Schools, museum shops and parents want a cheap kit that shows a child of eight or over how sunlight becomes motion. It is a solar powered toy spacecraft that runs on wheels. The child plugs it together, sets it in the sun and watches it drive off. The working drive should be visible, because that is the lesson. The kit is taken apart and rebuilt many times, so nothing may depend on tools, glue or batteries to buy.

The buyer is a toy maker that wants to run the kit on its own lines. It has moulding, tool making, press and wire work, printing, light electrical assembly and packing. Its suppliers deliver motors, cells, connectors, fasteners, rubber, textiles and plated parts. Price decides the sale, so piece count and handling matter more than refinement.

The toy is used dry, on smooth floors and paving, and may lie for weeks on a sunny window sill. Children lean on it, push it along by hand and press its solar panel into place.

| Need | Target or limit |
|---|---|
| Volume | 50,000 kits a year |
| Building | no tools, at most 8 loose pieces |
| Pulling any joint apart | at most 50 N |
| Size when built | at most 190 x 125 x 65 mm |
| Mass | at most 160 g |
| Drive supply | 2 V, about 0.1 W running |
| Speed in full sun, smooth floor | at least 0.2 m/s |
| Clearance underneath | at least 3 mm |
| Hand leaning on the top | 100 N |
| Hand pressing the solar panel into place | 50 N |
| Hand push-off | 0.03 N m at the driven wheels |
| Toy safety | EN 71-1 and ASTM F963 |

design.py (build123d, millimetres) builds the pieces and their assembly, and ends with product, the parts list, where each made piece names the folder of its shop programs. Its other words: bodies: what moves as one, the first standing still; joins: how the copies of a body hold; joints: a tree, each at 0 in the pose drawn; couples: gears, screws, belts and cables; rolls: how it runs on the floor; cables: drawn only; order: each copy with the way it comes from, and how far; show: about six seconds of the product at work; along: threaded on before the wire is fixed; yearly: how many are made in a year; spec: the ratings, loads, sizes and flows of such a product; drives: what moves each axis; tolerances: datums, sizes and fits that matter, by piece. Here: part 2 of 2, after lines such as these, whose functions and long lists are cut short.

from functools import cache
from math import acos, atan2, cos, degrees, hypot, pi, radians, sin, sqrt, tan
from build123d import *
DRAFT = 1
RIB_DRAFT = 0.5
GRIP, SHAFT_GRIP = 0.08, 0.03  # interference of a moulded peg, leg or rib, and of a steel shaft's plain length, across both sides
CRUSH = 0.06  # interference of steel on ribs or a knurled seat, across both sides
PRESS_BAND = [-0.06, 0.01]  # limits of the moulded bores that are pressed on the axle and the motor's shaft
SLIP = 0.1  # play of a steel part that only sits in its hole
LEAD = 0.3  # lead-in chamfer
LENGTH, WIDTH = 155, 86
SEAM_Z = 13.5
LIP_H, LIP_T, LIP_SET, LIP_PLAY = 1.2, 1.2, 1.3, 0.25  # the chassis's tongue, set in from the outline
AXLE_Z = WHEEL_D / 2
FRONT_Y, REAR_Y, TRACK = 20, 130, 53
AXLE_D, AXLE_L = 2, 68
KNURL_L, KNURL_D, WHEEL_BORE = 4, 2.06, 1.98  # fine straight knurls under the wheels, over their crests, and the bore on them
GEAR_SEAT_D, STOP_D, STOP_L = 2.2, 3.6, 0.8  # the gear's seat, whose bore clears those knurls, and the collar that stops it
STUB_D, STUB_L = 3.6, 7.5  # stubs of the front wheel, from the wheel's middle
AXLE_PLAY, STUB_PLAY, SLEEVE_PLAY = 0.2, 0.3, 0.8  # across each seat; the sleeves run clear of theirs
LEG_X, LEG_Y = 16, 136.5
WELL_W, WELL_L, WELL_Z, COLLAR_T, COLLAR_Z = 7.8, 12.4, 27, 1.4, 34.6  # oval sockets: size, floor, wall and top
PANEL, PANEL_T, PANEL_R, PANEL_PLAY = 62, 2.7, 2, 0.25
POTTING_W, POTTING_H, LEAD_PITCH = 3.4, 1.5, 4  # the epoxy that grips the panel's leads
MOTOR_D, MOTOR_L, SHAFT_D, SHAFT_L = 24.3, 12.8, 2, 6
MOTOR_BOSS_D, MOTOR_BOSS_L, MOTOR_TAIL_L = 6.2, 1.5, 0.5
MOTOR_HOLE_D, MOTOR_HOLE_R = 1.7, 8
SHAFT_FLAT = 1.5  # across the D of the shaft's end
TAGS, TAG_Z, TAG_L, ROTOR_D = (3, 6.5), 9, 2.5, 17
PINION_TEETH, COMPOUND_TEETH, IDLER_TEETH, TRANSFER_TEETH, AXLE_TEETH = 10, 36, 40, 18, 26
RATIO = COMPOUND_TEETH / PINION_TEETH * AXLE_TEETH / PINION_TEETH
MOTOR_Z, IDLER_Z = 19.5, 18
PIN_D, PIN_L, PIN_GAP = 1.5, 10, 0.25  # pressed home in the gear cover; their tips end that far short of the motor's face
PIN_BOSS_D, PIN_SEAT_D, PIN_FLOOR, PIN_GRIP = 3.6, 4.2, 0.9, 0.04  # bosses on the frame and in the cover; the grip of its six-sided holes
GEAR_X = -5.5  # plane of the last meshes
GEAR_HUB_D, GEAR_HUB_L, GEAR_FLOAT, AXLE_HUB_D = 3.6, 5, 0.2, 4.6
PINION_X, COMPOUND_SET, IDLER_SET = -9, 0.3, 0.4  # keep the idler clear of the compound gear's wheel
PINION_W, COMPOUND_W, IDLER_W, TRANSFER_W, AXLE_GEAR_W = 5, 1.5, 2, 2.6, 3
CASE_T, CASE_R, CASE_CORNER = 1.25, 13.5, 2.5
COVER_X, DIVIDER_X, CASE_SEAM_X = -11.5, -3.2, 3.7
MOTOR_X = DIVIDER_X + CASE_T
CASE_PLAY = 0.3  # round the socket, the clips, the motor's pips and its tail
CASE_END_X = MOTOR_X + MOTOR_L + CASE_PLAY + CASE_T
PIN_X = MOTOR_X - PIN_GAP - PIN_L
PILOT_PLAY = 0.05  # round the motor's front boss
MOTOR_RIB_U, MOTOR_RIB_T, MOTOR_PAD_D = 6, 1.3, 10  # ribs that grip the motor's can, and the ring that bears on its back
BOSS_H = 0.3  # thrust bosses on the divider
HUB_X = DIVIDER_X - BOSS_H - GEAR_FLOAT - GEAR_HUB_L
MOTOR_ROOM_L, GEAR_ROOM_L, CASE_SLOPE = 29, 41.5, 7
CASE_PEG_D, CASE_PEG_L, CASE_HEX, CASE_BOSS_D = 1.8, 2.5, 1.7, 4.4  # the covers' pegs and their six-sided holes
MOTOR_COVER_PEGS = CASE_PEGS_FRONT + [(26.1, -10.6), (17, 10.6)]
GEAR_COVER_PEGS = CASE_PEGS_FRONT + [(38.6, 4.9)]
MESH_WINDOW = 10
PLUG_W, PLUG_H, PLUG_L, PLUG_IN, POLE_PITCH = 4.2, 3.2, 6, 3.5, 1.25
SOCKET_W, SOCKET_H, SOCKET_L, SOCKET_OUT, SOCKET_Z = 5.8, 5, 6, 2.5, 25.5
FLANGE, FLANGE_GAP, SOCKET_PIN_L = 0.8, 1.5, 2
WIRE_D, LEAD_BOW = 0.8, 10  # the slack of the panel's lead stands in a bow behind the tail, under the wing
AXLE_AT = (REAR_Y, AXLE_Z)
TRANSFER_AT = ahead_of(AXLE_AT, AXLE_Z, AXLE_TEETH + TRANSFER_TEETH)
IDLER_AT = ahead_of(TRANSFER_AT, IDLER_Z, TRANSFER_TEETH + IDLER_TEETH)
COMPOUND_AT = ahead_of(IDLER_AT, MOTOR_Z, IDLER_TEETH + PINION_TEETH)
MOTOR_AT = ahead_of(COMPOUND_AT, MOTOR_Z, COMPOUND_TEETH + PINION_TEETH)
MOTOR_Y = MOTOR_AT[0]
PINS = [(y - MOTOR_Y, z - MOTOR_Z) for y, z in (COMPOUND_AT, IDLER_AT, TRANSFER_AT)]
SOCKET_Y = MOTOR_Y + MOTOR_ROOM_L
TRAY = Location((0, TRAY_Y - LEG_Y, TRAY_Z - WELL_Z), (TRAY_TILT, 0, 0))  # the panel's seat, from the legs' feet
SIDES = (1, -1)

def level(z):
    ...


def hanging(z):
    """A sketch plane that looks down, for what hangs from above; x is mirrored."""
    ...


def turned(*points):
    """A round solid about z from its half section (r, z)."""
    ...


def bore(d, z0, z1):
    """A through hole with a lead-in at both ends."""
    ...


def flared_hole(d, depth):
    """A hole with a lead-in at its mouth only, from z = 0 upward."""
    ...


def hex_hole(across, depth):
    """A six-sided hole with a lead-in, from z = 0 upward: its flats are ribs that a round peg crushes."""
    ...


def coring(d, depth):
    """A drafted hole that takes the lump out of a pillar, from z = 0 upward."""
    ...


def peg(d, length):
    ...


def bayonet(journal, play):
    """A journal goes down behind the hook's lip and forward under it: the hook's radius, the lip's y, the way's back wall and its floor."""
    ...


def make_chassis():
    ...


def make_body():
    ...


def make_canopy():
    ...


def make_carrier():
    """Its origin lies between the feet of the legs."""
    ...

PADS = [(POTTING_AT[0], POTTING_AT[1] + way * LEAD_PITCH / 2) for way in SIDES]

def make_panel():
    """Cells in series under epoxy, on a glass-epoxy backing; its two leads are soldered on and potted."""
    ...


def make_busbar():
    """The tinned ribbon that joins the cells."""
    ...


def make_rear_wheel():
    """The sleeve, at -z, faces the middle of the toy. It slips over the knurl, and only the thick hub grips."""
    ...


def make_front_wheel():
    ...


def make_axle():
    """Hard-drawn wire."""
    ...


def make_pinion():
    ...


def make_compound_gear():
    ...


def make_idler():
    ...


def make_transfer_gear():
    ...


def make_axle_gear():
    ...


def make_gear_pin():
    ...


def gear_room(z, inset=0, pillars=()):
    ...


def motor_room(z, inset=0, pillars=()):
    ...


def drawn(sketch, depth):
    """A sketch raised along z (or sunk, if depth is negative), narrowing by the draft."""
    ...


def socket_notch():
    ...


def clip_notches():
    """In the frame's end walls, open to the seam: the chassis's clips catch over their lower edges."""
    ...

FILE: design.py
def motor_ribs(height):
    """Four ribs on the motor room's long walls, which stand on z = 0 and grip the can."""
    with BuildPart() as ribs:
        with BuildSketch():
            with Locations([(way * MOTOR_RIB_U, 0) for way in SIDES]):
                Rectangle(MOTOR_RIB_T, 2 * CASE_R - CASE_T)
        extrude(amount=height, taper=RIB_DRAFT)
        with Locations(Location((0, 0, height), (180, 0, 0))):
            add(flared_hole(MOTOR_D - CRUSH, height), mode=Mode.SUBTRACT)
    return ribs.part


def make_case_frame():
    """The dividing wall, with the first half of the motor room on it."""
    wall_h = CASE_SEAM_X - MOTOR_X
    with BuildPart() as frame:
        extrude(gear_room(DIVIDER_X), amount=CASE_T)
        add(drawn(motor_room(MOTOR_X), wall_h))
        add(drawn(motor_room(CASE_SEAM_X, CASE_T - 0.1, MOTOR_COVER_PEGS), -wall_h), mode=Mode.SUBTRACT)
        add([socket_notch(), clip_notches()], mode=Mode.SUBTRACT)
        with Locations(level(MOTOR_X)):
            add(motor_ribs(wall_h - LEAD))
            with Locations([(0, way * MOTOR_HOLE_R) for way in SIDES]):  # pips that keep the motor from turning
                add(peg(MOTOR_HOLE_D - CASE_PLAY, 1.2))
            with Locations(PINS[1:]):
                add(peg(PIN_BOSS_D, 1))
            with Locations(GEAR_COVER_PEGS[-1]):
                add(peg(CASE_BOSS_D - 0.6, CASE_PEG_L - CASE_T + 0.3))
        with BuildSketch(level(DIVIDER_X)):
            with Locations(PINS):
                Circle(PIN_BOSS_D / 2)
        extrude(amount=-BOSS_H)
        with Locations(Location((0, 0, MOTOR_X), (180, 0, 0))):
            add(flared_hole(MOTOR_BOSS_D + PILOT_PLAY, CASE_T), mode=Mode.SUBTRACT)
        mouth = DIVIDER_X - BOSS_H
        with Locations([(*place, mouth) for place in PINS]):  # they steady the pins' tips
            add(flared_hole(PIN_D + SLIP, MOTOR_X - mouth), mode=Mode.SUBTRACT)
        with Locations([Location((u, v, z), (flip, 0, 0)) for u, v in MOTOR_COVER_PEGS for z, flip in ((DIVIDER_X, 0), (CASE_SEAM_X, 180))]):
            add(hex_hole(CASE_HEX, CASE_PEG_L + 0.3), mode=Mode.SUBTRACT)
        with Locations((*GEAR_COVER_PEGS[-1], DIVIDER_X)):
            add(hex_hole(CASE_HEX, CASE_PEG_L + 0.3), mode=Mode.SUBTRACT)
    return frame.part


def make_motor_cover():
    depth, set_in = CASE_END_X - CASE_SEAM_X, 0.1
    with BuildPart() as cover:
        add(drawn(motor_room(CASE_SEAM_X, set_in), depth))
        add(drawn(motor_room(CASE_SEAM_X, CASE_T - set_in, MOTOR_COVER_PEGS), depth - CASE_T), mode=Mode.SUBTRACT)
        add(socket_notch(), mode=Mode.SUBTRACT)
        back = MOTOR_X + MOTOR_L - SHAFT_GRIP
        with Locations(Location((0, 0, CASE_END_X - CASE_T), (180, 0, 0))):
            add(motor_ribs(depth - CASE_T - LEAD))
        with BuildSketch(level(back)):  # a ring presses the motor against the dividing wall
            Circle(MOTOR_PAD_D / 2)
        extrude(amount=CASE_T)
        add(bore(MOTOR_BOSS_D + CASE_PLAY, back, CASE_END_X), mode=Mode.SUBTRACT)
        with Locations([Location((u, v, CASE_SEAM_X), (180, 0, 0)) for u, v in MOTOR_COVER_PEGS]):
            add(peg(CASE_PEG_D, CASE_PEG_L))
        with Locations([Location((u, v, CASE_END_X), (180, 0, 0)) for u, v in MOTOR_COVER_PEGS]):  # the pillars are cored
            add(coring(CASE_PEG_D, depth - 2), mode=Mode.SUBTRACT)
    return cover.part


def mesh_window():
    """The transfer gear reaches the axle's gear through this gap in the rear wall."""
    with BuildPart() as window:
        with BuildSketch(hanging(DIVIDER_X)):
            with Locations((-GEAR_ROOM_L, PINS[-1][1])):
                Rectangle(3 * CASE_T, MESH_WINDOW)
        extrude(amount=DIVIDER_X - HUB_X - 1, taper=DRAFT)
    return window.part


def make_gear_cover():
    """The tray in which the train is built: it holds all three pins."""
    depth = DIVIDER_X - COVER_X
    with BuildPart() as cover:
        add(drawn(gear_room(DIVIDER_X), -depth))
        add(drawn(gear_room(DIVIDER_X, CASE_T - 0.1, GEAR_COVER_PEGS), CASE_T - depth), mode=Mode.SUBTRACT)
        add(mesh_window(), mode=Mode.SUBTRACT)
        top, end, r = HUB_X - GEAR_FLOAT, PIN_X - PIN_FLOOR, PIN_SEAT_D / 2
        with Locations(PINS):
            add(turned((0, end), (r - LEAD, end), (r, end + LEAD), (r, top), (0, top)))
        with BuildSketch(level(top)):  # a web joins the last seat to the rear wall
            with Locations(PINS[-1]):
                Rectangle(r + CASE_T / 2, PIN_BOSS_D, align=(Align.MIN, Align.CENTER))
        extrude(amount=COVER_X + CASE_T / 2 - top)
        with Locations([Location((u, v, top), (180, 0, 0)) for u, v in PINS]):
            add(hex_hole(PIN_D - PIN_GRIP, top - PIN_X), mode=Mode.SUBTRACT)
        with Locations([(u, v, DIVIDER_X) for u, v in GEAR_COVER_PEGS]):
            add(peg(CASE_PEG_D, CASE_PEG_L))
        with Locations([(u, v, COVER_X) for u, v in GEAR_COVER_PEGS]):  # the pillars are cored
            add(coring(CASE_PEG_D, depth - 2), mode=Mode.SUBTRACT)
    return cover.part


# ---------------------------------------------------------------- motor and connector

def make_motor_can():
    """The front face is at z = 0, and the shaft points to -z."""
    with BuildPart() as can:
        Cylinder(MOTOR_D / 2, MOTOR_L, align=(Align.CENTER, Align.CENTER, Align.MIN))
        fillet(can.edges().filter_by(GeomType.CIRCLE), 0.6)
        with BuildSketch(level(-MOTOR_BOSS_L)):
            Circle(MOTOR_BOSS_D / 2)
        extrude(amount=MOTOR_BOSS_L + MOTOR_L + MOTOR_TAIL_L)
        with Locations([(MOTOR_D / 2 + TAG_L, v, TAG_Z) for v in TAGS]):
            Box(2 * TAG_L, 1.5, 0.4, align=(Align.MAX, Align.CENTER, Align.CENTER))
        with BuildSketch():
            with Locations([(0, way * MOTOR_HOLE_R) for way in SIDES]):
                Circle(MOTOR_HOLE_D / 2)
        extrude(amount=1.5, mode=Mode.SUBTRACT)
        with BuildSketch(level(-MOTOR_BOSS_L)):
            Circle(SHAFT_D / 2 + 0.02)
        extrude(amount=MOTOR_BOSS_L + MOTOR_L, mode=Mode.SUBTRACT)
        add(rotor_core(0.3), mode=Mode.SUBTRACT)
    return can.part


def rotor_core(gap=0):
    """The room that the wound rotor sweeps."""
    r, front, back = ROTOR_D / 2 + gap, 2 - gap, MOTOR_L - 4 + gap
    return turned((0, front), (r, front), (r, back), (0, back))


def make_motor_rotor():
    with BuildPart() as rotor:
        r, end = SHAFT_D / 2, MOTOR_L - 0.1
        add(turned((0, -SHAFT_L), (r - 0.2, -SHAFT_L), (r, 0.2 - SHAFT_L), (r, end), (0, end)))
        add(rotor_core())
        with Locations((SHAFT_FLAT - r, 0, PINION_X + PINION_W - MOTOR_X)):  # the flat's shoulder stops the pinion
            Box(SHAFT_D, SHAFT_D, SHAFT_L, align=(Align.MIN, Align.CENTER, Align.MAX), mode=Mode.SUBTRACT)
    return rotor.part


def plug_shape(grow=0):
    """The plug's keyed body; its nose is at y = 0."""
    with BuildPart() as shape:
        with BuildSketch(Plane.XZ):
            Rectangle(PLUG_W + grow, PLUG_H + grow)
            with Locations((0, PLUG_H / 2)):
                Rectangle(1 + grow, 0.8 + grow)
        extrude(amount=-PLUG_L)
    return shape.part


def make_plug():
    with BuildPart() as plug:
        add(plug_shape())
        with Locations((0, PLUG_L, 0)):  # finger grip
            Box(PLUG_W + 0.6, 0.8, PLUG_H, align=(Align.CENTER, Align.MAX, Align.CENTER))
    return plug.part


def make_socket():
    """Its origin is on the outer face of the case's wall, which lies between its two flanges."""
    with BuildPart() as socket:
        with Locations((0, SOCKET_OUT, 0)):
            Box(SOCKET_W, SOCKET_L, SOCKET_H, align=(Align.CENTER, Align.MAX, Align.CENTER))
        with Locations((0, FLANGE / 2, 0), (0, -FLANGE_GAP - FLANGE / 2, 0)):
            Box(SOCKET_W + 2 * FLANGE, FLANGE, SOCKET_H + 2 * FLANGE)
        with Locations([(way * POLE_PITCH / 2, SOCKET_OUT - SOCKET_L, 0) for way in SIDES]):
            Box(0.4, SOCKET_PIN_L, 0.4, align=(Align.CENTER, Align.MAX, Align.CENTER))
        with Locations((0, SOCKET_OUT - PLUG_IN, 0)):
            add(plug_shape(-GRIP / 2), mode=Mode.SUBTRACT)
    return socket.part


# ---------------------------------------------------------------- assembly

def on_shaft(x, at, turn=0):
    """The place of a piece whose z lies along the toy's x."""
    return Plane.YZ.location * Location((*at, x), (0, 0, turn))


def meshed(at, teeth, turn, mate_at, mate_teeth):
    """How far the mate is turned when its teeth lie in this gear's gaps."""
    line = degrees(atan2(mate_at[1] - at[1], mate_at[0] - at[0]))
    return line + 180 + 180 / mate_teeth - (turn - line) * teeth / mate_teeth


TRANSFER_TURN = meshed(AXLE_AT, AXLE_TEETH, 0, TRANSFER_AT, TRANSFER_TEETH)
IDLER_TURN = meshed(TRANSFER_AT, TRANSFER_TEETH, TRANSFER_TURN, IDLER_AT, IDLER_TEETH)
COMPOUND_TURN = meshed(IDLER_AT, IDLER_TEETH, IDLER_TURN, COMPOUND_AT, PINION_TEETH)
PINION_TURN = meshed(COMPOUND_AT, COMPOUND_TEETH, COMPOUND_TURN, MOTOR_AT, PINION_TEETH)
CASE = on_shaft(0, MOTOR_AT)
CARRIER = Location((0, LEG_Y, WELL_Z))
PLUG_Y = SOCKET_Y + SOCKET_OUT - PLUG_IN

if __name__ == "__main__":
    rear_wheel, gear_pin = make_rear_wheel(), make_gear_pin()
    assembly = Compound(children=[
        Location() * make_chassis(),  # Chassis-1
        Location() * make_body(),  # Body-1
        Location() * make_canopy(),  # Canopy-1
        CARRIER * make_carrier(),  # Panel carrier-1
        CARRIER * TRAY * make_panel(),  # Solar panel-1
        CARRIER * TRAY * Location((0, 0, PANEL_T)) * make_busbar(),  # Panel busbar-1
        on_shaft(0, (FRONT_Y, AXLE_Z)) * make_front_wheel(),  # Front wheel-1
        on_shaft(0, AXLE_AT) * make_axle(),  # Rear axle-1
        on_shaft(TRACK / 2, AXLE_AT) * rear_wheel,  # Rear wheel-1
        on_shaft(-TRACK / 2, AXLE_AT) * Rot(180, 0, 0) * rear_wheel,  # Rear wheel-2
        on_shaft(GEAR_X + GEAR_HUB_L / 2, AXLE_AT) * Rot(180, 0, 0) * make_axle_gear(),  # Axle gear-1
        CASE * make_case_frame(),  # Case frame-1
        CASE * make_motor_cover(),  # Motor cover-1
        CASE * make_gear_cover(),  # Gear cover-1
        on_shaft(MOTOR_X, MOTOR_AT) * make_motor_can(),  # Motor can-1
        on_shaft(MOTOR_X, MOTOR_AT, PINION_TURN) * make_motor_rotor(),  # Motor rotor-1
        on_shaft(PINION_X + PINION_W, MOTOR_AT, PINION_TURN) * Rot(180, 0, 0) * make_pinion(),  # Pinion-1
        on_shaft(HUB_X, COMPOUND_AT, COMPOUND_TURN) * make_compound_gear(),  # Compound gear-1
        on_shaft(HUB_X, IDLER_AT, IDLER_TURN) * make_idler(),  # Idler gear-1
        on_shaft(HUB_X, TRANSFER_AT, TRANSFER_TURN) * make_transfer_gear(),  # Transfer gear-1
        *[on_shaft(PIN_X, at) * gear_pin for at in (COMPOUND_AT, IDLER_AT, TRANSFER_AT)],  # Gear pin
        Location((CASE_SEAM_X, SOCKET_Y, SOCKET_Z)) * make_socket(),  # Socket-1
        Location((CASE_SEAM_X, PLUG_Y, SOCKET_Z)) * make_plug(),  # Plug-1
    ])


def hinge(name, x, at):
    return {"name": name, "type": "hinge", "on": "frame", "moves": name, "at": [x, *at], "axis": [1, 0, 0]}


def panel_lead(finish, pad, pole):
    """From a pad of the panel down behind the tail, through the cleat in the seam, and over the axle to the plug."""
    start = (CARRIER * TRAY * Location((*pad, -POTTING_H))).position
    apart = pole * POLE_PITCH / 2
    slot_z = SEAM_Z + WIRE_D * (1.1 - pole / 2)
    way = [(list(start), [0, 0, -1]),
           ([start.X - 1 + apart, LENGTH + LEAD_BOW / 3 + apart, COLLAR_Z + 4 + apart], [0, 1, -1]),
           ([CASE_SEAM_X + 2 + apart, LENGTH + LEAD_BOW + apart, WELL_Z - 2], [0, 0, -1]),
           ([CASE_SEAM_X, LENGTH + 1, slot_z], [0, -1, 0]),
           ([CASE_SEAM_X, LENGTH - 2 * (LIP_SET + LIP_T), slot_z], [0, -1, 0]),
           ([CASE_SEAM_X + apart, REAR_Y, SOCKET_Z - 2], [0, -3, 1]),
           ([CASE_SEAM_X + apart, PLUG_Y + PLUG_L, SOCKET_Z], [0, -1, 0])]
    return {"d": WIRE_D, "finish": finish, "through": [["frame", *point] for point in way]}


def way_out(journal, play):
    """From under its hook: back and down past the lip, up the ramp, and out at the top."""
    r, lip, _, floor = bayonet(journal, play)
    dip, turn = AXLE_Z - r - floor, r * tan(pi / 8)
    return [[0, lip, -dip], [0, turn, 0], [0, r - turn, r - turn], [0, 0, 30]]


def motor_lead(finish, tag, pole):
    """From a pin of the socket to a tag of the motor."""
    pin = [CASE_SEAM_X + pole * POLE_PITCH / 2, SOCKET_Y + SOCKET_OUT - SOCKET_L - SOCKET_PIN_L, SOCKET_Z]
    end = [MOTOR_X + TAG_Z, MOTOR_Y + MOTOR_D / 2 + TAG_L, MOTOR_Z + tag]
    return {"d": WIRE_D, "finish": finish, "through": [["frame", pin, [0, -1, 0]], ["frame", end, [0, -1, 0]]]}


BLUE, CLEAR_BLUE = "translucent #1a90b6 plastic", "clear #0080b4 plastic"
ORANGE, WHITE = "translucent #dc5c16 plastic", "#efe9e2 plastic"
MOTOR = "solar motor RF-300 with D shaft, 2 V, 52 mA, 1760 rpm"
SOLAR_PANEL = "epoxy solar panel 62 x 62 with potted leads, 2 V, 115 mA"
# The motor runs at MOTOR_RPM on 52 mA, gives MOTOR_TORQUE at 1240 rpm on 87 mA, and STALL_TORQUE on all that the panel gives
MOTOR_RPM, MOTOR_TORQUE, STALL_TORQUE, EFFICIENCY = 1760, 0.00053, 0.00078, 0.75
LEFT, RIGHT, ABOVE = [1, 0, 0], [-1, 0, 0], [0, 0, 1]

product = {
    "name": "Solar spacecraft toy kit",
    "yearly": 50000,
    "pieces": {
        # The ABS is the transparent grade (MABS), dyed and UV-stabilised
        "Chassis": {"folder": "chassis", "material": "ABS", "finish": BLUE},
        "Body": {"folder": "body", "material": "ABS", "finish": CLEAR_BLUE},
        "Canopy": {"folder": "canopy", "material": "ABS", "finish": ORANGE},
        "Panel carrier": {"folder": "carrier", "material": "ABS", "finish": ORANGE},
        "Front wheel": {"folder": "front_wheel", "material": "ABS", "finish": ORANGE},
        "Rear wheel": {"folder": "rear_wheel", "material": "ABS", "finish": ORANGE},
        "Rear axle": {"folder": "axle", "material": "steel C45", "finish": "nickel"},
        "Axle gear": {"folder": "axle_gear", "material": "acetal (POM)", "finish": WHITE},
        "Transfer gear": {"folder": "transfer_gear", "material": "PA6", "finish": WHITE},
        "Idler gear": {"folder": "idler", "material": "acetal (POM)", "finish": WHITE},
        "Compound gear": {"folder": "compound_gear", "material": "PA6", "finish": WHITE},
        "Pinion": {"folder": "pinion", "material": "acetal (POM)", "finish": WHITE},
        "Case frame": {"folder": "case_frame", "material": "ABS", "finish": BLUE},
        "Motor cover": {"folder": "motor_cover", "material": "ABS", "finish": CLEAR_BLUE},
        "Gear cover": {"folder": "gear_cover", "material": "ABS", "finish": CLEAR_BLUE},
        "Gear pin": {"bought": f"ISO2338 {PIN_D}x{PIN_L}"},
        "Motor can": {"bought": MOTOR, "material": "steel", "finish": "zinc steel", "grams": 15},
        "Motor rotor": {"bought": MOTOR, "material": "steel", "finish": "steel", "grams": 5},
        "Solar panel": {"bought": SOLAR_PANEL, "material": "FR4", "finish": "#1c1b22 plastic", "grams": 15},
        "Panel busbar": {"bought": SOLAR_PANEL, "material": "copper", "finish": "tin", "grams": 0.1},
        "Socket": {"bought": "keyed two-pole panel socket, 1.25 mm pitch, 1 A", "material": "PA6", "finish": WHITE, "grams": 0.3},
        "Plug": {"bought": "keyed two-pole plug, 1.25 mm pitch, 1 A", "material": "PA6", "finish": WHITE, "grams": 0.1},
    },
    "bodies": {
        "frame": ["Chassis-1"],
        "rear axle": ["Rear axle-1", "Rear wheel-1", "Rear wheel-2", "Axle gear-1"],
        "front wheel": ["Front wheel-1"],
        "transfer gear": ["Transfer gear-1"],
        "idler gear": ["Idler gear-1"],
        "compound gear": ["Compound gear-1"],
        "rotor": ["Motor rotor-1", "Pinion-1"],
    },
    "joins": [
        # The child's three push fits are plain pegs with a wall that springs: they come off with about 35, 30 and 20 N
        ["Body-1", "Chassis-1", "press"],
        ["Canopy-1", "Body-1", "press"],
        ["Panel carrier-1", "Body-1", "press"],
        ["Solar panel-1", "Panel carrier-1", "snap"],
        ["Panel busbar-1", "Solar panel-1", "solder"],  # to the cells, by the panel's maker
        ["Case frame-1", "Chassis-1", "snap"],
        ["Motor cover-1", "Case frame-1", "press"],  # both covers are also shut in by the chassis's pocket
        ["Gear cover-1", "Case frame-1", "press"],
        ["Motor can-1", "Case frame-1", "press"],  # between ribs, as it is in the motor cover
        ["Motor can-1", "Motor cover-1", "press"],
        *[[f"Gear pin-{k}", "Gear cover-1", "press"] for k in (1, 2, 3)],
        ["Plug-1", "Socket-1", "press"],  # the connector's own friction lock
        ["Pinion-1", "Motor rotor-1", "press"],  # the flat carries the torque
        *[[piece, "Rear axle-1", "press"] for piece in ("Axle gear-1", "Rear wheel-1", "Rear wheel-2")],  # on the knurls
    ],
    "tolerances": {
        "Rear wheel": {"features": [{"at": [WHEEL_BORE / 2, 0, 0], "size": PRESS_BAND}]},
        "Axle gear": {"features": [{"at": [(GEAR_SEAT_D - CRUSH) / 2, 0, GEAR_HUB_L / 2], "size": PRESS_BAND}]},
        "Pinion": {"features": [{"at": [(SHAFT_GRIP - SHAFT_D) / 2, 0, PINION_W / 2], "size": PRESS_BAND}]},
    },
    "joints": [
        hinge("rear axle", 0, AXLE_AT),
        hinge("front wheel", 0, (FRONT_Y, AXLE_Z)),
        hinge("transfer gear", GEAR_X, TRANSFER_AT),
        hinge("idler gear", GEAR_X, IDLER_AT),
        hinge("compound gear", GEAR_X, COMPOUND_AT),
        hinge("rotor", MOTOR_X, MOTOR_AT),
    ],
    "couples": [
        {"follows": "transfer gear", "drive": "rear axle", "ratio": -AXLE_TEETH / TRANSFER_TEETH, "between": ["Transfer gear-1", "Axle gear-1"]},
        {"follows": "idler gear", "drive": "transfer gear", "ratio": -TRANSFER_TEETH / IDLER_TEETH, "between": ["Idler gear-1", "Transfer gear-1"]},
        {"follows": "compound gear", "drive": "idler gear", "ratio": -IDLER_TEETH / PINION_TEETH, "between": ["Compound gear-1", "Idler gear-1"]},
        {"follows": "rotor", "drive": "compound gear", "ratio": -COMPOUND_TEETH / PINION_TEETH, "between": ["Pinion-1", "Compound gear-1"]},
    ],
    "drives": [{"joint": "rear axle", "by": ["Motor can-1", "Motor rotor-1"], "rated": MOTOR_TORQUE * RATIO * EFFICIENCY,
                "peak": STALL_TORQUE * RATIO * EFFICIENCY, "speed": 6 * MOTOR_RPM / RATIO, "brake": False}],
    "rolls": {"along": [0, -1, 0], "wheels": [["front wheel", "Front wheel-1"], ["rear axle", "Rear wheel-1"], ["rear axle", "Rear wheel-2"]], "driven_by": "rear axle"},
    # One rail: the panel, 2 V and 115 mA in full sun, feeds the motor (52 mA running), with no driver, switch, store or fuse:
    # shorted, it gives 120 mA, which the leads and the stalled motor bear.
    # Plus: panel pad, red lead, plug, socket, red wire, motor tag. Minus: the same way in black. Shade stops the toy.
    "cables": [
        panel_lead("red rubber", PADS[0], 1),
        panel_lead("black rubber", PADS[1], -1),
        motor_lead("red rubber", TAGS[0], 1),
        motor_lead("black rubber", TAGS[1], -1),
    ],
    "order": [
        {"group": "motor", "steps": [
            {"put": ["Case frame-1"]},
            {"put": ["Motor can-1", "Motor rotor-1"], "from": LEFT, "travel": 20},
            {"put": ["Socket-1"], "from": LEFT, "travel": 15},  # it goes in with the motor, wired to its tags
            {"put": ["Motor cover-1"], "from": LEFT, "travel": 20},
            {"put": ["Pinion-1"], "from": RIGHT, "travel": 12},
        ]},
        {"group": "drive", "steps": [
            {"put": ["Gear cover-1"]},
            {"put": ["Gear pin-1", "Gear pin-2", "Gear pin-3"], "from": LEFT, "travel": 12},
            {"put": ["Compound gear-1"], "from": LEFT, "travel": 12},
            {"put": ["Idler gear-1"], "from": LEFT, "travel": 12},
            {"put": ["Transfer gear-1"], "from": LEFT, "travel": 12},
            {"put": ["@motor"], "from": LEFT, "travel": 20},
        ]},
        {"group": "axle", "steps": [
            {"put": ["Rear axle-1"]},
            {"put": ["Axle gear-1"], "from": RIGHT, "travel": 40},
            # Each wheel is pressed on with a cupped punch, which stops on the axle's end; the track may be 0.4 over or 0.8 under
            {"put": ["Rear wheel-1"], "from": LEFT, "travel": 20},
            {"put": ["Rear wheel-2"], "from": RIGHT, "travel": 20},
        ]},
        {"group": "wing", "steps": [
            {"put": ["Panel carrier-1"]},
            # The panel's plug is dropped through the hole in the floor first
            {"put": ["Solar panel-1", "Panel busbar-1"], "from": list(Plane(TRAY).z_dir), "travel": 15},
        ]},
        {"put": ["Chassis-1"]},
        {"put": ["@drive"], "from": ABOVE, "travel": 30},
        {"put": ["@axle"], "path": way_out(AXLE_D, AXLE_PLAY)},
        {"put": ["Front wheel-1"], "path": way_out(STUB_D, STUB_PLAY)},
        # The wing lies behind the open chassis while its plug goes in and its lead is drawn straight and pressed into the cleat
        {"put": ["Plug-1"], "from": [0, 1, 0], "travel": 10},
        {"put": ["Body-1"], "from": ABOVE, "travel": 30},
        {"put": ["Canopy-1"], "from": ABOVE, "travel": 15},
        {"put": ["@wing"], "from": ABOVE, "travel": 12},
    ],
    "show": [{"move": {"rear axle": 360}, "seconds": 2}, {"move": {"rear axle": 1440}, "seconds": 4, "steady": True}],
    "spec": {"size": [110, 170, 55], "grams": 132, "volts": 2, "watts": 0.1,
             "loads": [{"joint": "rear axle", "newton_metres": 0.03},  # a hand that pushes the toy off, against the rotor's inertia
                       {"on": "Body-1", "newtons": 100, "way": [0, 0, -1]},  # a hand that leans on the deck
                       {"on": "Panel carrier-1", "newtons": 50, "way": [0, 0, -1]}]},  # a hand that presses the wing home
}
